**Pneumatic lift-assist manipulator arm**

**Who needs it**
- Workshops where one person moves awkward 50 to 90 kg loads between pallets and machines. A hoist lets such loads swing.
- The arm stands on the floor and has joints. The operator guides it by hand; air does the lifting and turning.

**What it must do**
- Carry 90 kg, gripper included, centred up to 150 mm outside the tool face. Pass a proof load of 125 %.
- With the load level, bring the tool centre 2.6 m from the column's axis at every height from 0.3 to 1.35 m.
- Swing full circles without unwinding.
- Turn the load 90° in an upright plane in about 3 s.
- Raise and lower at 0.35 m/s at most, loaded or empty.
- Stay where it is left, yet move with one hand.

**Safety**
- Jump or drop no more than 20 mm if the load is lost or the air fails.
- Lower a load with the supply off.
- Lean on the work with 350 N at most when set down empty.
- Keep 100 mm free above the floor for feet.

**Site**
- 7 bar shop air, 700 Nl/min at most. No electricity.
- Dry, dusty hall; 20 lifts an hour, one shift, ten years.
- 200 mm concrete floor, M20 anchors.
- Footprint within 2.2 x 1.3 m; mass under 1,100 kg.
- Tool face to ISO 9409-1-125-6-M10.

**Volume and making**
- 40 a year, to order.
- We cut, fold, weld, turn, mill, grind and coat. Suppliers offer castings, forgings, extrusions, mouldings, springs, plating, bearings and fluid power.

## Design

**What the load does to the arm**

The rated load weighs 883 N. Its centre can lie well off the drop post: 275 mm forward and 373 mm sideways, or 463 mm in all. I estimate the post with its tool at 60 kg, the forearm at 49, the elbow at 22 and the boom at 54. Three moments then set the structure:

- Lifting, about the boom's pivot: 221 kg x 9.81 x 1.47 m, plus the boom's own weight, is about 3.4 kN m.
- Bending at the elbow: 883 N x 1.64 m for the load, plus 1.0 kN m for forearm and post, is about 2.4 kN m.
- Overturning at the column's foot: 883 N x 3.34 m for the load, plus 3.6 kN m for the arm, is about 6.5 kN m.

**Keeping the elbow upright**

A plain boom would tip the elbow's axis as it rises. At 30° up, 2.4 kN m x sin 30° would swing the forearm with 1.2 kN m, which no hand can hold. A telescopic mast avoids that, but needs long guides that must stay clean in a dusty hall. I choose a parallelogram: a 1,470 mm boom with a link 245 mm above it. The elbow stays upright, and the lifting moment doesn't depend on where the forearm points.

The boom pivots 1,960 mm above the floor, over the work. The tool hangs from a level 1,175 mm forearm on a drop post. Travel from 18.7° down to 30° up moves the tool centre from 298 to 1,505 mm. A low pivot without the post would sweep the boom through the operator's space.

**Lifting from inside the column**

A cylinder under the boom would stand in the work area. I put it in the column, where it pulls down a 230 mm tail. With 200 mm bore and 40 mm rod, 7 bar gives 21.1 kN and 4.9 kN m. A 160 mm bore would give 3.0 kN m, less than the load needs. At 30° up the lever falls to 195 mm, but the load's arm shrinks too, so 4.1 kN m meets a need of 2.9. After 12 % for seals and oil, 3.6 kN m still covers the proof load's 3.2 there.

Only the rod side takes air; the arm sinks by its weight. At 12°/s the rod moves 48 mm/s, so it takes 1.45 l/s, or about 580 Nl/min at 5.6 bar. A 9 mm bore hose carries that at 23 m/s.

**A load that lets go**

Locked air alone is a spring. Losing 90 kg drops the pressure it needs from 4.9 to 3.1 bar; a 100 mm column of air would grow by 44 mm, and the tool would jump 280 mm. So an oil check sits on the same rod. Its 63 mm piston leaves 1,860 mm² of oil, and a 5.4 l/min regulator sets 12°/s both ways with the boom level, and 14°/s at the top. Two stop valves close when no button is pressed. With no air at all the oil sees 14.8 kN / 1,860 mm² = 80 bar, under its 110 bar relief.

A button on the column feeds the cylinder's own air to the sinking valve, so a load can be set down with the supply off. A back-pressure valve at 2.5 bar carries most of the empty arm when it is set down.

**Boom, link and pins**

The boom is 150 x 100 x 5 tube. Ahead of the tail plates it bends at about 33 MPa. With the forearm sideways it also twists: 2.4 kN m / (2 x 13,775 mm² x 5 mm) = 17 MPa. That twist loads the end pin's two needle bearings, 76 mm apart, with 32 kN each, against 88 kN static. Both pins are 40 mm hardened shafting.

The link is 42.4 x 4 tube with a right-hand and a left-hand rod end, so turning it sets the elbow plumb.

**Three joints swung by hand**

The column turns on a crossed roller ring. Its moment load is 2 x 6.5 kN m / 227.5 mm = 57 kN, against 173 kN static. A rotary union on the axis allows endless turning.

The elbow has a 70 mm spindle in two taper roller bearings, 332 mm apart, which take about 7 kN each. The spindle bends at 71 MPa at the lower one. The post is built the same way with a 40 mm spindle. Spindles are 42CrMo4, ground. Lip seals keep grease in and dust out.

A friction puck at each joint parks the arm. The elbow's 20 N m costs about 17 N at 1.2 m.

**Turning the load**

A 125 mm cylinder on the post works a 75 mm lever: 8.6 kN gives 0.64 kN m at 7 bar, against about 0.33 for load and tool. The lever is a fork of two 20 mm plates joined by a square tube, because the load hangs to one side and twists it. A spherical bearing keeps bending out of the rod. Each end of the tilt is the cylinder's own stop.

**Standing on the floor**

All up, I expect at least 810 kg, 460 of base plate and 350 of arm; column and pedestal may bring it to 930. Tipping backward over the wings, 425 mm behind the axis, arm and load weigh 8.8 kN and hold 3.8 kN m. Standing free, the arm would fall over. The missing 2.7 kN m takes about 1.4 kN on each front anchor, 955 mm away. Ballast instead, some 650 kg, would break the mass limit.

**Making forty a year**

Forty arms don't pay for casting patterns. Most plates are laser-cut S355, beams are sawn tube, and bosses and housings are turned; most of them are MAG-welded and powder-coated. The 60 mm base is flame-cut S235. Welding moves holes, so pin holes are reamed in line and bearing seats reamed or bored afterwards. Shims take up the scatter between weldments. Covers and the control box's skin are thin DC01 sheet.

Cylinders, bearings, valves, air units and the pendant are bought.

**Hoses**

Air rises through the union to the filter-regulator and lubricator on the column's side, then to three piloted valves in a box at the front. The pendant is all air. Its lead and the tilt line follow the upper link, with slack at the elbow for 140° each way.

**Assembly and service**

The pedestal goes on the anchored base, then the ring and the column, screwed from inside. The lift cylinder is lowered in from above before the boom and head plate close the top. Elbow, link, forearm, post, tool and controls follow. A 232 x 560 hatch lets the cylinder out again; two smaller openings reach the tail pin and the oil check's bypass.

**Check against the brief**

The model doesn't yet have the changes that this list asks for before release: it still lacks the tilt cylinder's oil check, and the pedestal foot's thicker plate and full-penetration welds.

- 90 kg at 150 mm: met, with 1.2 times the lifting moment at the worst height, after seals and oil. Proof load: enough force; to be tested.
- Reach: met, 2.95 m at the top of travel and more below, against 2.6.
- Height: met as drawn, 0.298 to 1.50 m against 0.3 to 1.35. But 1 mm of weld scatter at the stop bar moves the lower end by 6 mm, so it is to be measured before release; if it comes out high, the bumper cups need thinner floors.
- Full circles: met, as the slewing ring has no stop and all air passes the rotary union.
- 90° turn: met, as the 150 mm stroke takes the lever's pin from 75 mm above its pivot to 75 mm below. 3 s: to be tested, as throttles set it.
- Speed: met by sizing, 0.31 m/s with the boom level and 0.32 at the top, where 0.35 is allowed.
- Parking and one-handed moving: to be tested.
- 20 mm jump: to be tested with the load level, where the oil should give about 3 mm (8 if all the air is lost), the boom's twist with the forearm sideways about 5, and bending a few more. Missed partway through a tilt, where the load rests on trapped air. Loads should be released only at the tilt's ends. Before release the tilt cylinder must get an oil check like the lift's; its length and weight on the post are to be worked out, and above 4 kg the back-pressure valve must be set higher to hold the leaning force.
- Lowering without supply: provided; to be tested.
- Leaning force: by pressure about 280 N with the boom level and 310 at the top, seal friction apart; to be tested.
- Foot room: met, 166 mm under the level tool and 150 mm under the lever as it tilts. With the cylinder emptied, the bumpers under the head plate carry 3.4 kN m x cos 20° / (260 mm x cos 30°) = 14 kN. Screwed straight to the plate, they would leave 135 and 119 and could give until the piston met its end, 8 mm on at a 218 mm lever. That would take 8 x 1,470 cos 20° / 218 = 51 mm at the tool and leave 84 and 68. So each sits in a steel cup, welded to the plate. The cup's 5 mm floor lifts the tool by 31 of the 33 mm that the height allows, and its rim stops the bar once the bumper has given 3 mm. That takes 3 x 1,470 cos 19° / (260 cos 29°) = 18 mm at the tool and leaves 148 and 132. Of the 32 mm to spare, the boom's twist under the full 2.4 kN m takes about 8, and bending a few more.
- Air: met within the 700 Nl/min, 580 for lifting and up to about 290 for tilting. Both at once would take about 870, so the pendant's up button is a 5/2 valve that feeds the tilt buttons only while it is at rest; the operator lifts and tilts in turn. No electricity: met.
- Ten years, about 350,000 lifts: missed at the pedestal's foot; all else to be tested. The pedestal's foot welds work hard, at an estimated 110 MPa range. Plain fillet welds (class 36) stand 36 x (2,000,000 / 350,000)^(1/3) = 64 MPa that often. Before release the foot needs full-penetration welds and a thicker plate, to be worked out.
- Dust: elbow and post have lip seals, but the rod ends and the tilt's bushes are open; to be tested, and given boots or seals if grit wears them.
- Footprint: met, 1.90 x 1.08 m in 2.2 x 1.3. Anchors: met, with four 22 mm holes for M20; the 1.4 kN on each front one is far below the 20 kN or so that an M20 holds in 200 mm of sound concrete.
- Mass: 810 to 930 kg, to be weighed.
- Tool face: met, with six M10 on a 125 mm circle, a 10 mm dowel hole and an 80 mm pilot bore.

Two more trade-offs: the load follows buttons and doesn't float by the handle, and the tilt axis is parallel to the tool face's axis, so a gripper must hold a roll across the face to upend it.

design.py (build123d, millimetres) builds the pieces and their assembly, and ends with product, the parts list, where each made piece names the folder of its shop programs. Its other words: bodies: what moves as one, the first standing still; joins: how the copies of a body hold; joints: a tree, each at 0 in the pose drawn; stops: copies that meet at the end of a range; loops: pins that close a linkage; cables: drawn only; order: each copy with the way it comes from, and how far; show: about six seconds of the product at work; stands: false if it is held, hung or bolted down; mounted: what a wall, door or bench holds; carries: the load of its use; yearly: how many are made in a year; spec: the ratings, loads, sizes and flows of such a product; drives: what moves each axis; tools: tool points with their payload; tolerances: datums, sizes and fits that matter, by piece. Part 1 of 5:

FILE: design.py
"""Pneumatic lift-assist manipulator arm: slewing column, parallelogram boom, forearm, drop post and tilting ring tool."""
from collections import namedtuple
from math import asin, atan2, cos, degrees, hypot, pi, radians, sin, tan

from build123d import *


# ---------------------------------------------------------------- axes and pose
BASE_TURN = 15  # the base against the column
PIVOT_X, PIVOT_Z = 140, 1960  # boom pivot
BOOM_L, BOOM_UP = 1470, 8
LIFT_UP, LIFT_DOWN = 30, 18.735  # the boom's travel from level, down to where the stop bar meets the upper bumpers; there the ring keeps a toe gap of 178
LINK_RISE = 245  # upper link above the boom's pins
ELBOW_OUT = 92  # boom's end pin to the elbow axis: the boss just clears the housing
FOREARM_L, FOREARM_DROP = 1175, 200  # axis to axis; its centre line below the boom's end pin
ELBOW_TURN, POST_TURN = -49, 37
ELBOW_SWING, TILT = 140, 90  # folded, the handle stays a hand's width from the column
PAYLOAD, SUPPLY_BAR = 90, 7

# ---------------------------------------------------------------- fits and standard parts
PLAY = 0.04  # running and push fits, off the shaft
TIGHT = 0.04  # spindles in their hubs
CONE_PLAY, CUP_FIT = 0.01, 0.04  # g6 journals, as in a wheel hub: the load stands still on the cones; P7 seats
PLUG_GRIP = 0.8  # soft end plugs, over the tube's bore
WELD_GAP = 0.3  # a piece that is welded into a hole
SLIP, SHIM_T = 0.5, 1  # round a neck in a coated panel; shims, picked by number and thickness to fill a welded gap
END_PLAY, CLEVIS_PLAY, SHIMMED_PLAY = 1, 0.4, 0.3  # along a pin: between welded faces, in a machined clevis, and as set by shims
LEAD_IN, MOUTH = 1, 0.5  # chamfers at seats and shaft ends; at pin holes
PITCH = {4: 0.7, 5: 0.8, 6: 1, 8: 1.25, 10: 1.5, 12: 1.75, 20: 2.5}
CLEAR = {4: 4.5, 5: 5.5, 6: 6.6, 8: 9, 10: 11, 12: 13.5, 20: 22}
G14, G38, G12 = (13.16, 1.337), (16.66, 1.337), (20.96, 1.814)  # ISO 228 pipe threads: diameter, pitch
CIRCLIP = {20: (19, 1.2), 25: (23.9, 1.2)}  # DIN 471: groove diameter, ring thickness
NIPPLE, NIPPLE_L, NIPPLE_TAPPED = (8, 1), 5.5, 8  # DIN 71412 A grease nipple: thread, its length, its hole's
NIPPLE_AF, NIPPLE_BODY, NIPPLE_HEAD = 9, 3, 6.5
Taper = namedtuple("Taper", "bore od wide cone cup")
ELBOW_BEARING, POST_BEARING = Taper(70, 100, 20, 20, 16), Taper(40, 68, 19, 19, 14.5)  # ISO 355: 32914, 32008 X
NEEDLE_OD, NEEDLE_L, NEEDLE_D = 50, 30, 2.5  # NK 40/30, machined ring: 32 kN on each at the boom's end, against 88 kN static
RodEnd = namedtuple("RodEnd", "bore thread ball_w eye_w eye ball long threaded nut_af nut_h")
LINK_END = RodEnd(25, 24, 31, 22, 60, 42.9, 94, 57, 36, 12)  # ISO 12240-4, M24 x 2
LIFT_END = RodEnd(30, 30, 37, 25, 70, 50.8, 110, 66, 46, 15)  # ISO 12240-4, M30 x 2
ROD_PITCH = 2
Bush = namedtuple("Bush", "bore od long flange flange_t")
TILT_BUSH, TRUNNION_BUSH = Bush(20, 26, 15, 32, 3), Bush(30, 38, 20, 46, 4)  # ISO 2795 flanged bushes
Spherical = namedtuple("Spherical", "bore od ball_w ring_w ball")
TILT_BALL = Spherical(20, 35, 16, 12, 29)  # ISO 12240-1, GE 20 C: 8.6 kN at 7 bar, against 31 kN dynamic
SHIM_RING = (20, 28, SHIM_T)  # DIN 988
LEAD_D, LINE_D, AIR_D, PILOT_D = 16, 12, 12, 6  # pendant lead, twin tilt line, working hose, small hose
AIR_BORE = 9  # the working hose's inside
CLIP_W, CLIP_T, CLIP_REACH, CLIP_SCREW = 9, 2, 8, 4  # hose clips: band, leg, hose's skin to the screw, screw
VENT_D = 8  # in closed weldments; it also takes a tommy bar in the upper link

# ---------------------------------------------------------------- base and pedestal
BASE_T, BASE_R = 60, 35
LEG_Y, LEG_END = (110, 410), 610
BASE_WING = [(-10, LEG_Y[1]), (-115, 960), (-430, 860), (-300, 200)]  # each wing sweeps back
BASE_EAR = [(LEG_END + 50, 500), (480, 590), (450, LEG_Y[1])]  # on the far leg only
ANCHOR_HOLES = [(x, s * y) for x, y in ((-255, 820), (530, 260)) for s in (-1, 1)]  # M20 floor anchors
FOOT_W, FOOT_T, FOOT_R = 500, 20, 30
FOOT_BOLTS, FOOT_SINK, FOOT_OPENING = 340, 36, 276  # the screws stand close to the tube's corners, so that the plate doesn't flex the welds there
PEDESTAL_W, PEDESTAL_H = 300, 380
PEDESTAL_WALL = 8
PEDESTAL_Z = BASE_T + FOOT_T
INLET_Z, BRACKET_Z, BRACKET_PITCH = 25, 340, 170  # on the pedestal's face
HAND_HOLE, HAND_HOLE_Z = 152, 210  # in the far face, for the rotary union and the inlet's hose
DISC_D, DISC_T = 450, 50
DISC_Z = PEDESTAL_Z + PEDESTAL_H
DISC_POCKET, DISC_FLOOR, DISC_HOLE = 295.2, 14, 242  # seat of the slewing ring
DISC_CLAMPS, DISC_CLAMPS_TURN = 390, 45 - BASE_TURN  # M8 holes under the column's corners hold the disc on the mill
SLEW_BORE, SLEW_OD, SLEW_H, SLEW_PITCH = 160, 295, 35, 227.5  # crossed roller slewing ring
SLEW_INNER, SLEW_OUTER, SLEW_HOLES, SLEW_SINK = 184, 270, 12, 10.8  # its M10 screw circles
SLEW_TOP = DISC_Z + DISC_FLOOR + SLEW_H
SLEW_GREASE_TURN, SLEW_GREASE_D = 75, 3  # the outer ring's grease hole, between two screws, and the nipple in line with it
KEY_HOLE, KEY_HOLE_TURN = 20, 45  # in the column's foot: slewing brings each outer screw under it
HUB_D, HUB_T, HUB_PILOT, HUB_SPIGOT, HUB_BORE = 212, 16, 6, 130, 21.5
SHELF_W, SHELF_TIP, SHELF_T, SHELF_PAST = 200, 70, 4, 35  # bracket of the rotary union
SHELF_DROP, SHELF_LIP, SHELF_BEND, SHELF_HOLE = 45, 16, 5, 38  # the union's inlet fitting hangs free in the hole
SHELF_Z = PEDESTAL_Z + BRACKET_Z - SHELF_DROP
UNION_D, UNION_H, UNION_PITCH, UNION_SHAFT = 50, 80, 56, 24
UNION_FOOT, UNION_PORT = (72, 14), 12  # its flange, and the depth of its G1/2 inlet
MOUNT_D, MOUNT_H, MOUNT_PLATE = 15, 15, 1.5  # two rubber mounts keep the union's body from turning and let it follow its rotor
UNION_Z = SHELF_Z + MOUNT_H

# ---------------------------------------------------------------- column
COLUMN_W, SLEW_GAP = 300, 5
SIDE_T, WALL_T, COLUMN_FOOT_T, HEAD_T = 6, 5, 20, 20
COLUMN_Z, FLOOR_Z = DISC_Z + DISC_T + SLEW_GAP, SLEW_TOP + HUB_T  # the walls' lower edge; the foot, set up inside them
HEAD_Z, TOP_Z, HEAD_FRONT = 1765, 2140, 225
HALF = COLUMN_W / 2
INSIDE_X, INSIDE_Y = HALF - WALL_T, HALF - SIDE_T
PAD_D, PAD_T = 84, 10  # doublers at the boom pivot
ANCHOR_Z, ANCHOR_SCREWS = 1290, (160, 80)
TRUNNION_X, TRUNNION_PLATE, TRUNNION_PLATE_T = -25, (190, 110), 20  # the lift cylinder hangs between two plates on these screws
HEAD_SCREWS, HEAD_DOWEL_X, HEAD_SCREW_Z = (-50, 25), 55, 2120
HEAD_DOWEL = (12, 20)  # one a side takes the upper link's pull
CLEAT_T, CLEAT_EDGE = 15, 15
LUG_T, LUG_R, LUG_BACK, LUG_NOSE = 10, 35, -140, 35  # link lugs on the head plate
HEAD_NOTCH, HEAD_NOTCH_X = 56, 165  # the link dips into it
BUMPER_D, BUMPER_H, BUMPER_STUD, UPPER_BUMPER_Y, LOWER_BUMPER_Y = 30, 30, 15, 95, 105
STOP_CUP_D, STOP_CUP_BORE, STOP_CUP_FLOOR, STOP_CUP_H = 48, 36, 5, 32  # round the upper bumpers: the rim stops the bar once they have given 3
STOP_PAD, STOP_PAD_T = (60, 30), 20  # ledges: the lift cylinder is lowered between them, and the bumper bar is then laid across
BUMPER_BAR_L, BUMPER_BAR_T, BUMPER_BAR_NOTCH, BUMPER_BAR_WEB = 274, 20, 164, 22  # its ends clear the ledges' welds, its notch the tail and the rod end
BUMPER_BAR_SCREWS_Y, BUMPER_BAR_TAPPED, BUMPER_BAR_SLOT = (-115, 115), 18, 15  # through upright slots in the back, so that the ledges take the load
HATCH, HATCH_Z, HATCH_LAP, COVER_T = (232, 560), 880, 22, 2  # in the far side; the lift cylinder is lowered to it and tilted out
OPENING, OPENINGS_AT = (80, 190), ((-84, 1970), (50, 1500))  # in the far side, for the tail pin and for the valves' hoses
LOWERING_AT = (-70, 1500)  # the lowering button, on the far side and clear of the boom
HOSE_SLOT, HOSE_SLOT_AT = (65, 130), (65, 1450)
BACK_CLIPS_Z, BACK_LEAD_Y, BACK_LINE_Y = (1670, 2080), 78, 52
AIR_UNITS_X, AIR_UNITS_Z, AIR_BODY = (-5, 65), 1735, 56  # filter-regulator, lubricator
AIR_UNITS_OUT, AIR_SCREWS_Z, FITTING_AXIS, GROMMET_HOLE = 42, (-42, 42), 17, 22
AIR_MID, AIR_GAP = sum(AIR_UNITS_X) / 2, AIR_UNITS_X[1] - AIR_UNITS_X[0] - AIR_BODY
AIR_ELBOWS_X = (AIR_UNITS_X[0] - AIR_BODY / 2 - FITTING_AXIS, AIR_UNITS_X[1] + AIR_BODY / 2 + FITTING_AXIS)
ADJUSTERS_X, ADJUSTERS_Z, ADJUSTER_THREAD = (-45, 35), 1540, (16, 1.5)
BOX_L, BOX_H, BOX_Z = 250, 280, 1255
BOX_W, BOX_T, BOX_PLATE_T, BOX_SCREWS, LID_SCREWS = 200, 2, 6, (144, 220), (172, 252)
WINDOW, WINDOW_Z = (116, 48), 104  # hoses pass from the box into the column, above the manifold and the lift cylinder's head
VENT_SLOT, VENT_SLOTS, VENT_PITCH = (120, 6), 8, 16  # in the box's floor: exhaust air and oil leave by them
ISLAND, ISLAND_SCREWS, ISLAND_Z = (160, 160, 30), (148, 144), -12  # valve manifold; its valves and its sockets all face the lid
PORT_PITCH, HOSE_ROW, PILOT_ROW = 40, 46, 69  # room for a finger at each release collar
ISLAND_PORTS = {"lift": (-1.5, HOSE_ROW, AIR_D), "supply": (-0.5, HOSE_ROW, AIR_D), "tilt": (0.5, HOSE_ROW, LINE_D), "pendant": (1.5, HOSE_ROW, LEAD_D),
                "lock": (-1, PILOT_ROW, PILOT_D), "rise": (0, PILOT_ROW, PILOT_D), "sink": (1, PILOT_ROW, PILOT_D)}  # pitches from the middle, row, hose
STATIONS_Y, STATIONS_Z = (-46, 0, 46), -24  # the dump, lift and tilt valves, each with its exhaust beneath

# ---------------------------------------------------------------- boom and upper link
BOOM_H = 150
BOOM_W, BOOM_WALL = 100, 5
BOOM_BACK, BOOM_SHORT, BOOM_END_T = 80, 50, 8  # the tube's ends from the two pins
BOOM_FLAT = BOOM_H - 4 * BOOM_WALL
BOSS_HOLE = 64
BOSS_D = BOSS_HOLE - WELD_GAP
NOSE_T, NOSE_R = 12, 44
TAIL, TAIL_DROP = 230, 20  # the cylinder's pin behind and below the pivot: square to the cylinder with the boom level
TAIL_T, TAIL_LAP, TAIL_TIP, TAIL_EYE_R = 15, 75, 26, 35
KEEPER, KEEPER_T, KEEPER_PITCH, KEEPER_DEEP = (60, 25), 6, 40, 4  # it lies in a groove of the tail pin, on the far side
STOP_BAR_AT, STOP_BAR_UP, STOP_BAR_D, STOP_BAR_L = 260, 10, 40, 280  # from the pivot; degrees above the boom's centre line
STOP_BAR = Vector(-STOP_BAR_AT, 0).rotate(Axis.Z, -STOP_BAR_UP)
LOWER_STOP, UPPER_STOP = (Vector(PIVOT_X, PIVOT_Z) + STOP_BAR.rotate(Axis.Z, angle) for angle in (LIFT_UP, -LIFT_DOWN))
BUMPER_BAR_Z = LOWER_STOP.Y - STOP_BAR_D / 2 - BUMPER_H - BUMPER_BAR_T
MAIN_NIPPLE_Y = 85  # beside the near tail plate
BOOM_PIN, THRUST_D, THRUST_T, CAP_THREAD = 40, 62, 2, 16
PIVOT_SHIMS = (2, 1)  # behind each thrust washer, at the column and at the elbow; one more under each cap, so that its screws don't draw the walls in
CAP_D, CAP_T, CAP_PITCH = 66, 6, 24
CAP_TURNS = (-55, 65)  # the screw pairs at the head and at the elbow
LINK_D = 42.4
LINK_WALL, PLUG_AT, PLUG_HEAD, PLUG_L = 4, 60, 8, 40
EYE_BOSS_D, EYE_GAP = 48, 1  # bosses each side of a rod end's ball
TIES_AT = (300, 790, 1270)
TIE_LEAD, TIE_LINE = (-25, -16), (-11, -25.5)  # where the two hoses lie on the link
PIN_HEAD, PIN_HEAD_T, PIN_TIP = 8, 5, 5  # headed pins: over the shank, thick, past the groove

# ---------------------------------------------------------------- elbow, forearm and outrigger
FOREARM_W, FOREARM_BACK, FOREARM_PAST = 110, 70, 60
FOREARM_WALL, FOREARM_CAP_T, WELD_LAND = 4, 4, 3
Swivel = namedtuple("Swivel", "od low high bore bearing land thread pitch nut_d nut_h tab_t key drag_z drag_turn")  # DIN 981 nut, DIN 5406 washer
ELBOW = Swivel(114.3, -105, 305, 92, ELBOW_BEARING, 80, 65, 2, 85, 12, 1.5, 8, -87, 50)  # heights from the boom's end pin
POST_HOLE = 85
POST = Swivel(POST_HOLE - WELD_GAP, -170, FOREARM_W / 2 + WELD_LAND, 61, POST_BEARING, 50, 35, 1.5, 52, 8, 1.25, 6, -102, 120)  # heights from the forearm's centre line
SEAL_T, SEAL_ROOM, RUN_GAP, SPACER_PROUD = 10, 13, 3, 2  # the bearings are greased for life
SKIRT, SEAL_ABOVE = 1, 14  # the housing's dry lower end, where the puck runs: over the cup's seat; from the puck to the seal
KEYWAY_DEEP, THREAD_PAST = 2.5, 17
SPINDLE_HEAD, SPINDLE_HEAD_T, SPINDLE_SEAT, SPINDLE_WAIST, SPINDLE_RAMP = 8, 8, 2, 1, 4  # over the seat; thick; over and under the journals; up to the seat
CHEEK_FRONT, CHEEK_BACK, CHEEK_EAR_R, CHEEK_EAR_H = 12, -150, 32, 75
HEEL_X, HEEL_Z, HEEL_T = (-120, -80), -120, 12  # carries the elbow's stop pin
STOP_PIN_X, STOP_PIN_D, STOP_PIN_H, STOP_PIN_TAPPED = sum(HEEL_X) / 2, 24, 18, 15
STOP_SLEEVE_D, STOP_SLEEVE_H = 60, 17  # urethane; a loaded swing of 37 J squeezes its wall by half
STOP_WASHER = (36, 4)  # screwed to the pin's end, it carries the sleeve and lies 12 inside its skin
FOREARM_CLIPS_X, FOREARM_LINE_Z = (240, 930), (0, -20)
COLLAR_D, SLEEVE_D = 130, 90  # the forearm's hub
SECTOR_R, SECTOR_T = 120, 20
SECTOR_HALF = 180 - ELBOW_SWING - degrees(asin(STOP_SLEEVE_D / 2 / -STOP_PIN_X))
BLOCK_W, BLOCK_H = 50, 60
STUB_D, STUB_L, STUB_FLAT, STUB_FLAT_W = 30, 58, 1.5, 16  # the spindle's top, with a flat for the outrigger's set screw
STUB_FLAT_Z = ELBOW.high + THREAD_PAST + BLOCK_H / 2
OUTRIGGER_W, OUTRIGGER_WALL, OUTRIGGER_END = 35, 4, 405
OUTRIGGER_CLIPS_X, HOOK_X = (160, 230), 380
DRAG_THREAD, DRAG_L, DRAG_BORE, DRAG_DEEP, DRAG_SLOT = (20, 1.5), 45, 13, 30, (3, 4)  # friction brakes
PUCK_L, PUCK_PROUD, SLEW_DRAG_AT = 15, 3, (-115, -115)
SPRING_OD, SPRING_WIRE, SPRING_COILS, SPRING_FREE = 12, 2, 4.5, 23.5  # slew: 200 N, 10 N m beside the ring's own friction
STACK_OD, STACK_BORE, STACK_FREE = 12.5, 6.2, (20, 22)  # on the dry necks: elbow 1,200 N and 20 N m, post 590 N and 6.5 N m
SPRING_L = DRAG_DEEP + PUCK_PROUD - PUCK_L

# ---------------------------------------------------------------- post, handle and tool: heights from the forearm's centre line
FLANGE_D, FLANGE_H = 110, 40
FLANGE_TOP = POST.low - RUN_GAP
POST_W, POST_FOOT = 80, -1060
POST_WALL, POST_CLIPS_Z = 5, (-290, -400)
DOG, DOG_T, DOG_Z = (16, 20), 12, POST.low + 12  # the post's stop on its housing
HANDLE_AT, HANDLE_DOWN = (-80, -145), 40
HANDLE_D, HANDLE_FROM, HANDLE_TO = 38, 63, 580
HANDLE_WALL, HANDLE_END_T, TONGUE_T, TONGUE_W, HANDLE_BOLTS = 2, 6, 15, 32, (0, 30)  # two bolts, so that it can't sink
HANDLE_LUG_T, HANDLE_LUG_R, HANDLE_LUG_FRONT, HANDLE_LUG_DOWN, HANDLE_LUG_TOE = 20, 18, -46, 32, 10
TILT_X, TILT_TOP_Z, TILT_EYE_Z = -135, -470, -955
TILT_PIN, TILT_PIVOT = TILT_BUSH.bore, (-60, -1030)
TILT_LUG_T, TILT_LUG_H, TILT_LUG_END = 25, 55, -170
LUG_PAD, LUG_PAD_T = (POST_W - 4 * POST_WALL, 140), 12  # it leads the lug's moment into the post's corners
KNUCKLE_W, FORK_W, LEVER_T = 40, 205, 20  # over both levers: the ring swings past the cylinder with room for a finger
LEVER_GAP = FORK_W - 2 * LEVER_T
KNUCKLE_L = LEVER_GAP - 2 * (TILT_BUSH.flange_t + SHIM_T) - CLEVIS_PLAY
SHANK = (65, 40, 100)
SHANK_THREAD, SHANK_TAPPED = 24, 42
ROD_EYE_R = 30  # under the shank; its spherical bearing keeps bending out of the piston rod
LEVER_BOSS_D, BALL_FLOAT = 40, 4  # they carry the pin up to the ball, which finds its own place between them
LEVER_X, LEVER_Z, LEVER_HORN, LEVER_R = (-105, 100), (-30, 110), (50, 145), 5  # from the tilt pivot
LEVER_WINDOW, LEVER_LAND = (-35, 0, 15, 50), 10  # what is left round the pivot's pin
TIE_AT = (-70, 5)  # a torque tube of the top bar's section: it shares the load between the two levers
RING_AT, RING_D, RING_BORE, RING_R = (275, -990), 240, 80, 5
RING_T, RIM_BORE, RING_HUB_D, RING_DISC_T = 120, 225, 90, 4
# The ring's free face is ISO 9409-1-125-6-M10, with the bore as its pilot. What is screwed to it points away from the post, and stays 140 clear of the tilt cylinder.
TOOL_CIRCLE, TOOL_SCREWS, TOOL_DOWEL, RING_FLANGE_T = 125, 6, 10, 10  # flush white blanks close the holes until a tool is fitted
LOAD_OUT = 150  # the rated load's centre, outside that face
BAR_W, BAR_WALL, BAR_FROM, BAR_Z = 60, 4, 0, -915
BAR_VENT = (BAR_FROM + 20 - RING_AT[0], BAR_Z + 15 - RING_AT[1])  # in the near wall, from the ring's axis
BRACE_T, BRACE_SLOPE, BRACE_L, BRACE_PAST = 20, 25, 255, 12
PENDANT, PENDANT_PITCH = (70, 55, 225), 33
PENDANT_AT, PENDANT_LEAN, PENDANT_TURN = (1870, -640, 1125), 27, 22

# ---------------------------------------------------------------- tie-rod cylinders: heights from the trunnions or the clevis pin
Air = namedtuple("Air", "bore stroke rod block neck cap head piston ties tie_d")
LIFT_CYLINDER = Air(200, 210, 40, 220, -307, 40, 50, 40, 175, 16)  # its trunnions are in the middle of its head
TILT_CYLINDER = Air(125, 150, 32, 152, 40, 45, 50, 30, 115, 12)
EAR_R, EAR_GAP = 22, TILT_LUG_T + 2 * TILT_BUSH.flange_t + END_PLAY
TRUNNION_SHOULDER, TRUNNION_L = INSIDE_Y - SHIM_T - TRUNNION_PLATE_T - TRUNNION_BUSH.flange_t - END_PLAY / 2, 22
DAMPER_BORE, DAMPER_BLOCK, DAMPER_END, DAMPER_PISTON = 63, 90, 35, 25  # the oil check on the lift cylinder's rod
DAMPER_TIES, DAMPER_TAPPED = (66, 10), 22  # pitch and thread; depth in the air cylinder's head
DAMPER_VALVE, DAMPER_TANK, DAMPER_PORT, BLEED_AT = (30, 36), (36, 130), 12, (-40, 97)
PILOT_HEAD, PILOT_PITCH, BYPASS_KNOB, BYPASS_Z = (32, 24), 42, (24, 20), 150  # the air pilots of its two stop valves; its hand bypass faces the lower service opening
EAR_T, BARREL_WALL, CAP_RECESS, GLAND_H, PORT_DEEP = 18, 4, 8, 8, 14
ROD_SEAL, WEAR_BAND = (4, 6), (2.5, 6)  # deep, high
SEAL_SQUEEZE = 1.6  # piston seals, over the bore
LIFT_ENGAGED, TILT_ENGAGED = 40, 34  # thread in the rod's joint


def lift_span(angle):
    """From the trunnions to the tail's pin, with the boom at that angle."""
    return Vector(PIVOT_X - TRUNNION_X, PIVOT_Z - ANCHOR_Z) + Vector(-TAIL, -TAIL_DROP).rotate(Axis.Z, angle)


def lift_length(angle):
    return lift_span(angle).length


LIFT_SPARE = (LIFT_CYLINDER.stroke - lift_length(-LIFT_DOWN) + lift_length(LIFT_UP)) / 2  # the bumpers meet before the piston does
LIFT_OUT = lift_length(BOOM_UP) - lift_length(LIFT_UP) + LIFT_SPARE

# ---------------------------------------------------------------- hole patterns
STANDING = (Align.CENTER, Align.CENTER, Align.MIN)
HANGING = (Align.CENTER, Align.CENTER, Align.MAX)


def grid(pitch, at=(0, 0)):
    return [(at[0] + i * pitch[0] / 2, at[1] + k * pitch[1] / 2) for i in (-1, 1) for k in (-1, 1)]


def circle(d, count, turn=0):
    return [(d / 2 * cos(radians(turn) + 2 * pi * k / count), d / 2 * sin(radians(turn) + 2 * pi * k / count)) for k in range(count)]


def clip_arm(d):
    """From a hose's axis to the screw of its clip."""
    return d / 2 + CLIP_REACH


FOOT_HOLES = grid((FOOT_BOLTS, FOOT_BOLTS))
BRACKET_HOLES = [(s * BRACKET_PITCH / 2, BRACKET_Z) for s in (-1, 1)]
UNION_HOLES = circle(UNION_PITCH, 2)
HAND_COVER_HOLES = circle(HAND_HOLE + HATCH_LAP, 4, 45)
ANCHOR_SCREW_HOLES = grid(ANCHOR_SCREWS, (0, ANCHOR_Z))
HEAD_HOLES, HEAD_DOWEL_HOLE = [(x, HEAD_SCREW_Z) for x in HEAD_SCREWS], (HEAD_DOWEL_X, HEAD_SCREW_Z)
AIR_HOLES = [(AIR_MID, AIR_UNITS_Z + z) for z in AIR_SCREWS_Z]
ADJUSTER_HOLES = [(x, ADJUSTERS_Z) for x in ADJUSTERS_X]
HATCH_HOLES = [(s * (HATCH[0] + HATCH_LAP) / 2, HATCH_Z + k * HATCH[1] / 2) for s in (-1, 1) for k in (-1, 0, 1)]
SERVICE_SCREWS = (OPENING[0] + HATCH_LAP, OPENING[1] - HATCH_LAP)
OPENING_HOLES = [hole for at in OPENINGS_AT for hole in grid(SERVICE_SCREWS, at)]
BACK_CLIP_HOLES = [(y, z) for y in (BACK_LEAD_Y + clip_arm(LEAD_D), BACK_LINE_Y - clip_arm(LINE_D)) for z in BACK_CLIPS_Z]
UPPER_BUMPER_HOLES = [(UPPER_STOP.X, s * UPPER_BUMPER_Y) for s in (-1, 1)]
LOWER_BUMPER_HOLES = [(LOWER_STOP.X + INSIDE_X, s * LOWER_BUMPER_Y) for s in (-1, 1)]
BUMPER_BAR_HOLES = [(y, BUMPER_BAR_Z + BUMPER_BAR_T / 2) for y in BUMPER_BAR_SCREWS_Y]
KEEPER_UP = LIFT_END.bore / 2 - KEEPER_DEEP + KEEPER[1] / 2 + 0.2
KEEPER_HOLES = [(-TAIL + s * KEEPER_PITCH / 2, KEEPER_UP - TAIL_DROP) for s in (-1, 1)]
TOOL_HOLES, TOOL_DOWEL_HOLE = circle(TOOL_CIRCLE, TOOL_SCREWS, 180 / TOOL_SCREWS), (TOOL_CIRCLE / 2, 0)
CAP_HOLES = circle(CAP_PITCH, 2)
DAMPER_TIE_HOLES = grid((DAMPER_TIES[0],) * 2)
FOREARM_CLIP_HOLES = [(x, z + clip_arm(LINE_D)) for x, z in zip(FOREARM_CLIPS_X, FOREARM_LINE_Z)]
HANDLE_LUG_HOLES = [(HANDLE_AT[0] - s * cos(radians(HANDLE_DOWN)), HANDLE_AT[1] - s * sin(radians(HANDLE_DOWN))) for s in HANDLE_BOLTS]
TILT_EYE = (TILT_X - TILT_PIVOT[0], TILT_EYE_Z - TILT_PIVOT[1])


# ---------------------------------------------------------------- turned profiles: (diameter, height[, chamfer]) round the half section
def corners(profile):
    """The profile as (radius, height), with its chamfers."""
    points, out = [Vector(p[0] / 2, p[1]) for p in profile], []
    for k, p in enumerate(profile):
        here, size = points[k], p[2] if len(p) > 2 else 0
        ends = (points[k - 1], points[(k + 1) % len(points)])
        out += [here + (end - here).normalized() * size for end in ends] if size else [here]
    return [(p.X, p.Y) for p in out]


def sleeve(od, bore, long, edge=0.5, mouth=0.5):
    return [(bore, 0, mouth), (od, 0, edge), (od, long, edge), (bore, long, mouth)]


def solid_bar(d, long, edge=LEAD_IN):
    return [(0, 0), (d, 0, edge), (d, long, edge), (0, long)]


def pin_profile(d, grip, play):
    """A headed pin with a DIN 471 groove just past its grip."""
    (groove, ring), shank, start = CIRCLIP[d], d - PLAY, grip + play
    end = start + ring + 0.1
    return [(0, -PIN_HEAD_T), (d + PIN_HEAD, -PIN_HEAD_T, LEAD_IN), (d + PIN_HEAD, 0), (shank, 0), (shank, start), (groove, start), (groove, end),
            (shank, end), (shank, end + PIN_TIP, LEAD_IN), (0, end + PIN_TIP)]


def seal_face(j):
    """Height of a swivel's lower seal; below it the housing is dry."""
    return j.drag_z + SEAL_ABOVE


def neck_d(j):
    """The hub's neck, on which the friction puck runs."""
    return j.bearing.od + SKIRT - 2 * PUCK_PROUD


def seat_d(j):
    return j.bearing.bore + SPINDLE_SEAT


def cup_seats(j):
    """Heights of the two shoulders in a swivel's housing."""
    return seal_face(j) + SEAL_ROOM + j.bearing.wide, j.high - SEAL_ROOM - j.bearing.wide


def housing_profile(j):
    (low, high), od, skirt, mouth = cup_seats(j), j.bearing.od - CUP_FIT, j.bearing.od + SKIRT, seal_face(j)
    return [(skirt, j.low, MOUTH), (j.od, j.low, LEAD_IN), (j.od, j.high, LEAD_IN), (od, j.high, LEAD_IN), (od, high), (j.bore, high), (j.bore, low), (od, low),
            (od, mouth), (skirt, mouth - 2 * LEAD_IN)]


def spindle_profile(j, foot, stub=0):
    """Head, press seat, a ramp inside the hub down to two journals with a waist between, the nut's thread, and a stub."""
    bore, (low, high), top, step = j.bearing.bore, cup_seats(j), j.high + THREAD_PAST, seal_face(j) - SPACER_PROUD
    head, seat, waist, journal, ramp = seat_d(j) + SPINDLE_HEAD, seat_d(j) + TIGHT, bore - SPINDLE_WAIST, bore - CONE_PLAY, 2 * SPINDLE_WAIST
    relief, neck = j.thread - 1.6 * j.pitch, j.high - 2
    profile = [(0, foot), (head, foot, LEAD_IN), (head, foot + SPINDLE_HEAD_T), (seat, foot + SPINDLE_HEAD_T), (seat, step - SPINDLE_RAMP),
               (journal, step), (journal, low + ramp), (waist, low + 2 * ramp), (waist, high - 2 * ramp), (journal, high - ramp), (journal, neck, 0.5),
               (relief, neck), (relief, neck + 2 * j.pitch), (j.thread, neck + 2 * j.pitch), (j.thread, top, LEAD_IN)]
    return profile + ([(STUB_D - PLAY, top), (STUB_D - PLAY, top + stub, LEAD_IN), (0, top + stub)] if stub else [(0, top)])


def socket_profile(j, foot, outside):
    """The hub that a spindle is pressed into, with a recess for its head and a neck that rises into the housing."""
    seat, shoulder = seat_d(j), outside[-1][1]
    recess, top = seat + SPINDLE_HEAD + 1, shoulder + RUN_GAP + seal_face(j) - j.low - SPACER_PROUD
    return [(recess, foot, 0.5), *outside, (neck_d(j), shoulder), (neck_d(j), top, LEAD_IN), (seat, top, 0.5), (seat, foot + SPINDLE_HEAD_T, LEAD_IN), (recess, foot + SPINDLE_HEAD_T)]


HUB_FOOT, HUB_TOP = -FOREARM_W / 2 - WELD_LAND, FOREARM_DROP + ELBOW.low - RUN_GAP
FLANGE_FOOT = FLANGE_TOP - FLANGE_H
PIVOT_FACES = (INSIDE_Y - PAD_T, ELBOW.od / 2)  # from the middle plane to the pivot pads and to the cheeks, as welded
THRUST_FACES = [face - count * SHIM_T - THRUST_T for face, count in zip(PIVOT_FACES, PIVOT_SHIMS)]
MAIN_BOSS_L, END_BOSS_L = (2 * face - SHIMMED_PLAY for face in THRUST_FACES)
LINK_BOSS_L = (ELBOW.od - LINK_END.ball_w - EYE_GAP) / 2
TAIL_BOSS_L = (BOOM_W - LIFT_END.ball_w - EYE_GAP) / 2
LEVER_BOSS_L = (LEVER_GAP - TILT_BALL.ball_w - BALL_FLOAT) / 2
CHEEKS_W = ELBOW.od + 2 * LUG_T
MAIN_PIN_L, END_PIN_L = (wide + 2 * SHIM_T for wide in (COLUMN_W, CHEEKS_W))
PINS = {"link": (LINK_END.bore, CHEEKS_W, END_PLAY), "lever": (TILT_PIN, FORK_W, END_PLAY), "clevis": (TILT_PIN, EAR_GAP + 2 * EAR_T, CLEVIS_PLAY)}  # diameter, grip, play
TAIL_W = BOOM_W + 2 * TAIL_T
KEEPER_GROOVE = (LIFT_END.bore - 2 * KEEPER_DEEP, TAIL_W - 0.2, TAIL_W + KEEPER_T + 0.2)  # diameter, from, to
TAIL_PIN_L = TAIL_W + 2 * KEEPER_T
NEEDLE_SEAT, BALL_SEAT = NEEDLE_OD - CUP_FIT, TILT_BALL.od - CUP_FIT / 2
MAIN_NIPPLE, END_NIPPLE = Pos(0, 0, MAIN_BOSS_L / 2 + MAIN_NIPPLE_Y) * Rot(0, 90, 0), Pos(0, 0, END_BOSS_L / 2) * Rot(-90, 0, 0)  # on the bosses' axes, z outward
SLEW_NIPPLE = Rot(0, 0, SLEW_GREASE_TURN) * Pos(DISC_D / 2, 0, DISC_FLOOR + SLEW_H / 2) * Rot(0, 90, 0)
LINK_BOSS, TAIL_BOSS, LEVER_BOSS = ([*sleeve(d, end.bore, long, LEAD_IN, 0)[:3], (end.bore, long, MOUTH)]
                                    for d, end, long in ((EYE_BOSS_D, LINK_END, LINK_BOSS_L), (EYE_BOSS_D, LIFT_END, TAIL_BOSS_L), (LEVER_BOSS_D, TILT_BALL, LEVER_BOSS_L)))
MAIN_BOSS, END_BOSS = (sleeve(BOSS_D, NEEDLE_SEAT, long, mouth=LEAD_IN) for long in (MAIN_BOSS_L, END_BOSS_L))
RING_HUB = sleeve(RING_HUB_D, RING_BORE, RING_T, 0, 2)
SLEW_HUB = [(HUB_BORE, -HUB_T - HUB_PILOT), (SLEW_BORE - PLAY, -HUB_T - HUB_PILOT, LEAD_IN), (SLEW_BORE - PLAY, -HUB_T), (HUB_D, -HUB_T, 0.5), (HUB_D, 0),
            (HUB_SPIGOT - WELD_GAP, 0), (HUB_SPIGOT - WELD_GAP, COLUMN_FOOT_T, LEAD_IN), (HUB_BORE, COLUMN_FOOT_T)]
PIVOT_CAP = [(0, 0), (CAP_D, 0, 0.5), (CAP_D, CAP_T, 1.5), (0, CAP_T)]
PLUG_SPIGOT = LINK_D - 2 * LINK_WALL - WELD_GAP
LINK_PLUG = [(LINK_END.thread, 0), (LINK_D, 0, 0.5), (LINK_D, PLUG_HEAD), (PLUG_SPIGOT, PLUG_HEAD), (PLUG_SPIGOT, PLUG_L, LEAD_IN), (LINK_END.thread, PLUG_L)]
ELBOW_SPINDLE = spindle_profile(ELBOW, HUB_FOOT - FOREARM_DROP, STUB_L)
POST_SPINDLE = spindle_profile(POST, FLANGE_FOOT)
FOREARM_HUB = socket_profile(ELBOW, HUB_FOOT, [(SLEEVE_D - WELD_GAP, HUB_FOOT, LEAD_IN), (SLEEVE_D - WELD_GAP, FOREARM_W / 2), (COLLAR_D, FOREARM_W / 2), (COLLAR_D, HUB_TOP, 2)])
POST_COLLAR = socket_profile(POST, FLANGE_FOOT, [(FLANGE_D, FLANGE_FOOT, LEAD_IN), (FLANGE_D, FLANGE_TOP, LEAD_IN)])
DRAG_SCREW = [(DRAG_BORE, 0), (DRAG_THREAD[0], 0, LEAD_IN), (DRAG_THREAD[0], DRAG_L, LEAD_IN), (0, DRAG_L), (0, DRAG_DEEP), (DRAG_BORE, DRAG_DEEP)]
FRICTION_PUCK = solid_bar(DRAG_BORE - 0.2, PUCK_L, 0.5)
STOP_PIN = solid_bar(STOP_PIN_D, STOP_PIN_H + HEEL_T)


def spacer_profile(j):
    return sleeve(j.land, j.bearing.bore + 0.1, SEAL_ROOM + SPACER_PROUD, LEAD_IN)


def tail_pin_profile():
    shank, (groove, start, end) = LIFT_END.bore - PLAY, KEEPER_GROOVE
    return [(0, 0), (shank, 0, 2 * LEAD_IN), (shank, start), (groove, start), (groove, end), (shank, end), (shank, TAIL_PIN_L, LEAD_IN), (0, TAIL_PIN_L)]


# ---------------------------------------------------------------- sketches and cutters that several pieces use
def half_section(profile):
    with BuildSketch(Plane.XZ) as section:
        Polygon(*corners(profile), align=None)
    return section.sketch


def turned(profile):
    with BuildPart() as piece:
        revolve(half_section(profile), Axis.Z)
    return piece.part


def tube_section(wide, high, wall, plane=Plane.XY):
    """EN 10219 hollow section: the outer corner radius is twice the wall."""
    with BuildSketch(plane) as section:
        RectangleRounded(wide, high, 2 * wall)
        RectangleRounded(wide - 2 * wall, high - 2 * wall, wall, mode=Mode.SUBTRACT)
    return section.sketch


def round_tube(d, wall, long):
    with BuildPart() as tube:
        Cylinder(d / 2, long, align=STANDING)
        Hole(d / 2 - wall)
    return tube.part


def blind_thread(d, deep, pitch):
    """A tapped hole down from z = 0, drilled two pitches deeper."""
    core, floor = d - pitch, -deep - 2 * pitch
    return turned([(0, 0), (0, floor - 0.3 * core), (core, floor), (core, -deep), (d, -deep), (d, 0)])


def pin_hole(d, thickness):
    """A reamed hole through a plate on z = 0, with a lead-in where the pin enters."""
    return turned([(0, 0), (d, 0), (d, thickness - MOUTH), (d + 2 * MOUTH, thickness), (0, thickness)])


def tangent(point, centre, r, side):
    """Where a line from the point touches the circle."""
    dx, dy = point[0] - centre[0], point[1] - centre[1]
    angle = atan2(dy, dx) + side * (pi / 2 - asin(r / hypot(dx, dy)))
    return centre[0] + r * cos(angle), centre[1] + r * sin(angle)


def eye_outline(before, centre, r, after, *rest):
    """A plate that runs anticlockwise from a corner, round an eye, to the next corner and on."""
    start, end = tangent(before, centre, r, 1), tangent(after, centre, r, -1)
    with BuildSketch() as outline:
        with BuildLine():
            Polyline(end, after, *rest, before, start)
            TangentArc(start, end, tangent=Vector(start) - Vector(before))
        make_face()
    return outline.sketch


def belt_outline(rounds):
    """What a band encloses that runs anticlockwise round these circles."""
    touch = []
    for (a, ra), (b, rb) in zip(rounds, rounds[1:] + rounds[:1]):
        way = atan2(b[1] - a[1], b[0] - a[0]) - pi / 2 + asin((ra - rb) / hypot(b[0] - a[0], b[1] - a[1]))
        touch += [Vector(c[0] + r * cos(way), c[1] + r * sin(way)) for c, r in ((a, ra), (b, rb))]
    with BuildSketch() as outline:
        with BuildLine():
            for k in range(0, len(touch), 2):
                Line(touch[k], touch[k + 1])
                TangentArc(touch[k + 1], touch[(k + 2) % len(touch)], tangent=touch[k + 1] - touch[k])
        make_face()
    return outline.sketch


# ================================================================ base and pedestal
def make_base():
    (inner, outer), front = LEG_Y, BASE_WING[0][0]
    with BuildPart() as base:
        with BuildSketch() as outline:
            Polygon(*[(x, -y) for x, y in reversed(BASE_WING)], (LEG_END, -outer), (LEG_END, -inner), (front, -inner), (front, inner), (LEG_END, inner), *BASE_EAR, *BASE_WING, align=None)
            fillet(outline.vertices(), BASE_R)
        extrude(amount=BASE_T)
        with Locations(FOOT_HOLES):
            Hole(20 / 2)
        with Locations(ANCHOR_HOLES):
            Hole(CLEAR[20] / 2)
    return base.part


def make_foot_plate():
    with BuildPart() as plate:
        with BuildSketch():
            RectangleRounded(FOOT_W, FOOT_W, FOOT_R)
            RectangleRounded(FOOT_OPENING, FOOT_OPENING, FOOT_T / 2, mode=Mode.SUBTRACT)
        extrude(amount=FOOT_T)
        with Locations([(x, y, FOOT_T) for x, y in FOOT_HOLES]):
            CounterSinkHole(CLEAR[20] / 2, FOOT_SINK / 2, counter_sink_angle=90)
    return plate.part


def make_pedestal_tube():
    with BuildPart() as tube:
        extrude(tube_section(PEDESTAL_W, PEDESTAL_W, PEDESTAL_WALL), PEDESTAL_H)
        with BuildSketch(Plane.XZ):
            with Locations(BRACKET_HOLES):
                Circle(CLEAR[8] / 2)
            with Locations((0, INLET_Z)):
                Circle(G12[0] / 2)  # G1/2 air inlet
        extrude(amount=PEDESTAL_W, mode=Mode.SUBTRACT)
        with BuildSketch(Plane.XZ):
            with Locations((0, HAND_HOLE_Z)):
                Circle(HAND_HOLE / 2)
                with Locations(HAND_COVER_HOLES):
                    Circle(5 / 2)
        extrude(amount=-PEDESTAL_W, mode=Mode.SUBTRACT)
    return tube.part


def make_pedestal_cover():
    with BuildPart() as cover:
        Cylinder(HAND_HOLE / 2 + HATCH_LAP, COVER_T, align=STANDING)
        with Locations(HAND_COVER_HOLES):
            Hole(CLEAR[5] / 2)
    return cover.part


def make_slew_disc():
    with BuildPart() as disc:
        revolve(half_section([(DISC_HOLE, 0), (DISC_D, 0), (DISC_D, DISC_T), (DISC_POCKET, DISC_T, LEAD_IN), (DISC_POCKET, DISC_FLOOR), (DISC_HOLE, DISC_FLOOR)]), Axis.Z)
        with Locations(circle(SLEW_OUTER, SLEW_HOLES)):
            Hole(10 / 2)
        with Locations(circle(DISC_CLAMPS, 4, DISC_CLAMPS_TURN)):
            Hole(8 / 2)
        with Locations(SLEW_NIPPLE):
            Cylinder(NIPPLE[0] / 2, NIPPLE_TAPPED, align=HANGING, mode=Mode.SUBTRACT)
            Cylinder((NIPPLE[0] - NIPPLE[1]) / 2, (DISC_D - DISC_HOLE) / 2, align=HANGING, mode=Mode.SUBTRACT)
    return disc.part


def make_union_bracket():
    wall, top = -PEDESTAL_W / 2 + PEDESTAL_WALL, SHELF_DROP + SHELF_LIP
    with BuildPart() as bracket:
        with BuildSketch(Plane.YZ) as section:
            Polygon((wall, -SHELF_T), (SHELF_PAST, -SHELF_T), (SHELF_PAST, 0), (wall + SHELF_T, 0), (wall + SHELF_T, top), (wall, top), align=None)
            fillet(section.vertices().sort_by_distance((wall, -SHELF_T))[0], SHELF_BEND + SHELF_T)
            fillet(section.vertices().sort_by_distance((wall + SHELF_T, 0))[0], SHELF_BEND)
        extrude(amount=SHELF_W / 2, both=True)
        with BuildSketch():
            Polygon(*shelf_plan(wall), align=None)
        extrude(amount=top, both=True, mode=Mode.INTERSECT)
        Hole(SHELF_HOLE / 2)
        with Locations(UNION_HOLES):
            Hole(CLEAR[4] / 2)
        with Locations(Plane.XZ):
            with Locations([(x, SHELF_DROP) for x, _ in BRACKET_HOLES]):
                Hole(CLEAR[8] / 2)
    return bracket.part


def shelf_plan(start):
    """The bracket's plan: full width from its flange, then tapering to the union."""
    taper = -PEDESTAL_W / 2 + PEDESTAL_WALL + SHELF_PAST
    half = [(SHELF_W / 2, start), (SHELF_W / 2, taper), (SHELF_TIP / 2, SHELF_PAST)]
    return half + [(-x, y) for x, y in reversed(half)]


# ================================================================ column
def make_slew_hub():
    with BuildPart() as hub:
        revolve(half_section(SLEW_HUB), Axis.Z)
        with Locations(circle(SLEW_INNER, SLEW_HOLES)):
            Hole(CLEAR[10] / 2)
    return hub.part


def make_column_foot():
    with BuildPart() as foot:
        Box(2 * INSIDE_X, 2 * INSIDE_Y, COLUMN_FOOT_T, align=STANDING)
        Hole(HUB_SPIGOT / 2)
        with Locations(circle(SLEW_INNER, SLEW_HOLES)):
            Hole(CLEAR[10] / 2)
        with Locations(SLEW_DRAG_AT):
            Hole(DRAG_THREAD[0] / 2)
        with Locations(circle(SLEW_OUTER, 1, KEY_HOLE_TURN)):
            Hole(KEY_HOLE / 2)
    return foot.part


def column_side():
    with BuildPart() as side:
        with BuildSketch() as outline:
            Polygon((-HALF, COLUMN_Z), (HALF, COLUMN_Z), (HALF, HEAD_Z), (HEAD_FRONT, HEAD_Z), (HEAD_FRONT, TOP_Z), (-HALF, TOP_Z), align=None)
            fillet(outline.vertices().sort_by_distance((HALF, HEAD_Z))[0], SIDE_T / 2)
        extrude(amount=SIDE_T)
        with Locations((PIVOT_X, PIVOT_Z)):
            add(pin_hole(BOOM_PIN, SIDE_T), mode=Mode.SUBTRACT)
        with Locations(ANCHOR_SCREW_HOLES):
            Hole(CLEAR[12] / 2)
        with Locations(HEAD_HOLES):
            Hole(CLEAR[10] / 2)
        with Locations(HEAD_DOWEL_HOLE):
            Hole(HEAD_DOWEL[0] / 2)
    return side.part


def make_column_far_side():
    with BuildPart() as side:
        add(column_side())
        with BuildSketch():
            with Locations((0, HATCH_Z)):
                RectangleRounded(*HATCH, HATCH_LAP)
            with Locations(*OPENINGS_AT):
                RectangleRounded(*OPENING, HATCH_LAP)
        extrude(amount=SIDE_T, mode=Mode.SUBTRACT)
        with Locations(HATCH_HOLES + OPENING_HOLES):
            Hole(5 / 2)
        with Locations(LOWERING_AT):
            Hole((ADJUSTER_THREAD[0] + SLIP) / 2)
    return side.part


def make_column_near_side():
    with BuildPart() as side:
        add(column_side())
        with Locations(AIR_HOLES):
            Hole(6 / 2)
        with Locations([(x, AIR_UNITS_Z) for x in AIR_ELBOWS_X]):
            Hole(GROMMET_HOLE / 2)
        with Locations(ADJUSTER_HOLES):
            Hole((ADJUSTER_THREAD[0] + SLIP) / 2)
    return side.part


def make_column_front():
    with BuildPart() as front:
        with BuildSketch():
            with Locations((0, (COLUMN_Z + HEAD_Z) / 2 + WALL_T / 2)):
                Rectangle(2 * INSIDE_Y, HEAD_Z + WALL_T - COLUMN_Z)
            with Locations((0, BOX_Z + WINDOW_Z)):
                SlotOverall(*WINDOW, mode=Mode.SUBTRACT)
        extrude(amount=WALL_T)
        with Locations(grid(BOX_SCREWS, (0, BOX_Z))):
            Hole(5 / 2)
    return front.part


def make_column_back():
    with BuildPart() as back:
        with BuildSketch():
            with Locations((0, (COLUMN_Z + TOP_Z) / 2)):
                Rectangle(2 * INSIDE_Y, TOP_Z - COLUMN_Z)
            with Locations(HOSE_SLOT_AT):
                SlotOverall(HOSE_SLOT[1], HOSE_SLOT[0], rotation=90, mode=Mode.SUBTRACT)
            with Locations(*BUMPER_BAR_HOLES):
                SlotOverall(BUMPER_BAR_SLOT, CLEAR[8], rotation=90, mode=Mode.SUBTRACT)
        extrude(amount=WALL_T)
        with Locations(BACK_CLIP_HOLES):
            Hole(CLIP_SCREW / 2)
    return back.part


def make_chin_plate():
    with BuildPart() as chin:
        Box(HEAD_FRONT - HALF, 2 * INSIDE_Y, WALL_T, align=(Align.MIN, Align.CENTER, Align.MIN))
    return chin.part


def make_pivot_pad():
    with BuildPart() as pad:
        Cylinder(PAD_D / 2, PAD_T, align=STANDING)
        add(pin_hole(BOOM_PIN, PAD_T), mode=Mode.SUBTRACT)
    return pad.part


def make_stop_pad():
    with BuildPart() as pad:
        Box(*STOP_PAD, STOP_PAD_T, align=(Align.MIN, Align.CENTER, Align.MIN))
    return pad.part


def make_bumper_bar():
    """x = 0 is the edge that lies against the column's back."""
    with BuildPart() as bar:
        with BuildSketch():
            Rectangle(STOP_PAD[0], BUMPER_BAR_L, align=(Align.MIN, Align.CENTER))
            with Locations((BUMPER_BAR_WEB, 0)):
                RectangleRounded(STOP_PAD[0], BUMPER_BAR_NOTCH, BUMPER_BAR_T / 2, align=(Align.MIN, Align.CENTER), mode=Mode.SUBTRACT)
        extrude(amount=BUMPER_BAR_T)
        with Locations(LOWER_BUMPER_HOLES):
            Hole(8 / 2)
        with Locations([Location((0, y, BUMPER_BAR_T / 2), (0, -90, 0)) for y in BUMPER_BAR_SCREWS_Y]):
            add(blind_thread(8, BUMPER_BAR_TAPPED, PITCH[8]), mode=Mode.SUBTRACT)
    return bar.part

def make_access_cover():
    with BuildPart() as cover:
        with BuildSketch():
            with Locations((0, HATCH_Z)):
                RectangleRounded(HATCH[0] + 2 * HATCH_LAP, HATCH[1] + 2 * HATCH_LAP, HATCH_LAP / 2)
        extrude(amount=COVER_T)
        with Locations(HATCH_HOLES):
            Hole(CLEAR[5] / 2)
    return cover.part


def make_service_cover():
    with BuildPart() as cover:
        with BuildSketch():
            RectangleRounded(OPENING[0] + 2 * HATCH_LAP, OPENING[1] + 2 * HATCH_LAP, HATCH_LAP / 2)
        extrude(amount=COVER_T)
        with Locations(grid(SERVICE_SCREWS)):
            Hole(CLEAR[5] / 2)
    return cover.part


def make_head_plate():
    """Lies upside down: z = HEAD_T is its underside."""
    with BuildPart() as plate:
        with BuildSketch():
            with Locations((-HALF, 0)):
                Rectangle(HALF + HEAD_FRONT, COLUMN_W, align=(Align.MIN, Align.CENTER))
            with Locations((HEAD_NOTCH_X, 0)):
                RectangleRounded(HEAD_FRONT, HEAD_NOTCH, HEAD_T / 2, align=(Align.MIN, Align.CENTER), mode=Mode.SUBTRACT)
        extrude(amount=HEAD_T)
        with Locations([(x, y, HEAD_T) for x, y in UPPER_BUMPER_HOLES]):
            add(blind_thread(8, BUMPER_STUD - STOP_CUP_FLOOR + 2, PITCH[8]), mode=Mode.SUBTRACT)
    return plate.part


def make_stop_cup():
    """z = 0 is welded to the head plate; the bumper's stud passes through the floor."""
    return turned([(CLEAR[8], 0), (STOP_CUP_D, 0), (STOP_CUP_D, STOP_CUP_H, LEAD_IN), (STOP_CUP_BORE, STOP_CUP_H, MOUTH), (STOP_CUP_BORE, STOP_CUP_FLOOR), (CLEAR[8], STOP_CUP_FLOOR)])


def cleat_plate(thickness, screw_hole, dowel_hole):
    """Its rear corner is cut away for the stop bar, as that sinks into its bumpers."""
    back, low = HEAD_SCREWS[0] - CLEAT_EDGE, 2 * HEAD_SCREW_Z - TOP_Z
    with BuildPart() as plate:
        with BuildSketch() as outline:
            with Locations((back, low)):
                Rectangle(HEAD_DOWEL_X + CLEAT_EDGE - back, TOP_Z - low, align=(Align.MIN, Align.MIN))
            chamfer(outline.vertices().sort_by_distance((back, low))[0], CLEAT_EDGE)
        extrude(amount=thickness)
        with Locations(HEAD_HOLES):
            Hole(screw_hole / 2)
        with Locations(HEAD_DOWEL_HOLE):
            Hole(dowel_hole / 2)
    return plate.part


def make_head_cleat():
    return cleat_plate(CLEAT_T, 10, HEAD_DOWEL[0])


def make_head_shim():
    return cleat_plate(SHIM_T, CLEAR[10], CLEAR[HEAD_DOWEL[0]])


def make_link_lug():
    """Origin at the link's pin."""
    foot, back, front = TOP_Z + HEAD_T - PIVOT_Z - LINK_RISE, LUG_BACK - PIVOT_X, HEAD_FRONT - PIVOT_X
    with BuildPart() as lug:
        extrude(eye_outline((front, foot + LUG_NOSE), (0, 0), LUG_R, (back, foot + LUG_T / 2), (back, foot), (front, foot)), LUG_T, dir=(0, 0, 1))
        add(pin_hole(LINK_END.bore, LUG_T), mode=Mode.SUBTRACT)
    return lug.part


def make_link_boss():
    return turned(LINK_BOSS)


def anchor_plate(thickness, hole):
    with BuildPart() as plate:
        with BuildSketch():
            RectangleRounded(*TRUNNION_PLATE, TRUNNION_PLATE_T / 2)
        extrude(amount=thickness)
        with Locations(grid(ANCHOR_SCREWS)):
            Hole(hole / 2)
    return plate.part


def make_trunnion_plate():
    with BuildPart() as plate:
        add(anchor_plate(TRUNNION_PLATE_T, 12))
        with Locations((TRUNNION_X, 0)):
            Hole(TRUNNION_BUSH.od / 2)
    return plate.part


def make_anchor_shim():
    return anchor_plate(SHIM_T, CLEAR[12])


# ================================================================ control box
BOX_INSIDE = (BOX_W - 2 * BOX_T, BOX_H - 2 * BOX_T)


def make_box_back():
    with BuildPart() as back:
        with BuildSketch():
            RectangleRounded(*BOX_INSIDE, 1.5 * BOX_T)
            with Locations((0, WINDOW_Z)):
                SlotOverall(*WINDOW, mode=Mode.SUBTRACT)
        extrude(amount=BOX_PLATE_T)
        with Locations(grid(BOX_SCREWS)):
            Hole(CLEAR[5] / 2)
        with Locations(grid(ISLAND_SCREWS, (0, ISLAND_Z))):
            Hole(5 / 2)
    return back.part


def make_box_shell():
    """One side and the top."""
    w, h = BOX_W / 2, BOX_H / 2
    with BuildPart() as shell:
        with BuildSketch() as section:
            Polygon((-w, -h + BOX_T), (-w + BOX_T, -h + BOX_T), (-w + BOX_T, h - BOX_T), (w, h - BOX_T), (w, h), (-w, h), align=None)
            fillet(section.vertices().sort_by_distance((-w, h))[0], 2 * BOX_T)
            fillet(section.vertices().sort_by_distance((-w + BOX_T, h - BOX_T))[0], BOX_T)
        extrude(amount=BOX_L - BOX_T)
    return shell.part


def make_box_floor():
    """The shell with vent slots; turned half round, it is the other side and the bottom."""
    with BuildPart() as floor:
        add(make_box_shell())
        with BuildSketch(Plane.XZ):
            with Locations((0, (BOX_L - BOX_T) / 2)), GridLocations(VENT_PITCH, 0, VENT_SLOTS, 1):
                SlotOverall(*VENT_SLOT, rotation=90)
        extrude(amount=-BOX_H, mode=Mode.SUBTRACT)
    return floor.part


def make_box_rim():
    edge = (BOX_INSIDE[0] - LID_SCREWS[0]) / 2
    with BuildPart() as rim:
        with BuildSketch():
            RectangleRounded(*BOX_INSIDE, 1.5 * BOX_T)
            RectangleRounded(*LID_SCREWS, 3 * edge, mode=Mode.SUBTRACT)
        extrude(amount=BOX_PLATE_T)
        with Locations(grid(LID_SCREWS)):
            Hole(5 / 2)
    return rim.part


def make_box_lid():
    with BuildPart() as lid:
        with BuildSketch():
            RectangleRounded(BOX_W, BOX_H, 2 * BOX_T)
        extrude(amount=BOX_T)
        with Locations(grid(LID_SCREWS)):
            Hole(CLEAR[5] / 2)
    return lid.part


# ================================================================ boom and upper link
def make_boom_tube():
    with BuildPart() as tube:
        extrude(tube_section(BOOM_W, BOOM_H, BOOM_WALL, Plane.YZ.offset(-BOOM_BACK)), BOOM_BACK + BOOM_L - BOOM_SHORT)
        with Locations(Plane.XZ):
            Hole(BOSS_HOLE / 2)
    return tube.part


def make_boom_end_plate():
    with BuildPart() as plate:
        with BuildSketch():
            RectangleRounded(BOOM_W, BOOM_H, 2 * BOOM_WALL)
        extrude(amount=BOOM_END_T)
        Hole(VENT_D / 2)
    return plate.part


def make_nose_plate():
    root = BOOM_END_T - BOOM_SHORT
    with BuildPart() as nose:
        extrude(eye_outline((root, -BOOM_FLAT / 2), (0, 0), NOSE_R, (root, BOOM_FLAT / 2)), NOSE_T, dir=(0, 0, 1))
        Hole(BOSS_HOLE / 2)
    return nose.part


def make_tail_plate():
    half, (x, y, _), end = BOOM_FLAT / 2, STOP_BAR, -TAIL - TAIL_EYE_R
    with BuildPart() as tail:
        with BuildSketch():
            Polygon((TAIL_LAP, -half), (TAIL_LAP, half), (-BOOM_BACK, half), (x, y + TAIL_TIP), (x, y - TAIL_TIP), (end, y - TAIL_EYE_R), (end, TAIL_DROP - half), (end + TAIL_DROP, -half), align=None)
            with Locations((x, y)):
                Circle(STOP_BAR_D / 2, mode=Mode.SUBTRACT)
        extrude(amount=TAIL_T)
        Hole(BOSS_HOLE / 2)
        with Locations((-TAIL, -TAIL_DROP)):
            add(pin_hole(LIFT_END.bore, TAIL_T), mode=Mode.SUBTRACT)
        with Locations(KEEPER_HOLES):
            Hole(8 / 2)
    return tail.part


def make_keeper_plate():
    with BuildPart() as keeper:
        with BuildSketch():
            RectangleRounded(*KEEPER, KEEPER_T / 2)
        extrude(amount=KEEPER_T)
        with Locations(circle(KEEPER_PITCH, 2)):
            Hole(CLEAR[8] / 2)
    return keeper.part


def make_tail_boss():
    return turned(TAIL_BOSS)


def make_stop_bar():
    with BuildPart() as bar:
        Cylinder(STOP_BAR_D / 2, STOP_BAR_L, align=STANDING)
    return bar.part


def greased_boss(profile, nipple):
    with BuildPart() as boss:
        revolve(half_section(profile), Axis.Z)
        with Locations(nipple):
            Cylinder(NIPPLE[0] / 2, BOSS_D, align=STANDING, mode=Mode.SUBTRACT)
    return boss.part


def make_main_boss():
    return greased_boss(MAIN_BOSS, MAIN_NIPPLE)


def make_end_boss():
    return greased_boss(END_BOSS, END_NIPPLE)


def boom_pin(long):
    with BuildPart() as pin:
        revolve(half_section(solid_bar(BOOM_PIN - PLAY, long)), Axis.Z)
        with Locations(Pos(0, 0, long), Rot(180, 0, 0)):
            with Locations(CAP_HOLES):
                add(blind_thread(8, CAP_THREAD, PITCH[8]), mode=Mode.SUBTRACT)
    return pin.part


def make_main_pin():
    return boom_pin(MAIN_PIN_L)


def make_end_pin():
    return boom_pin(END_PIN_L)
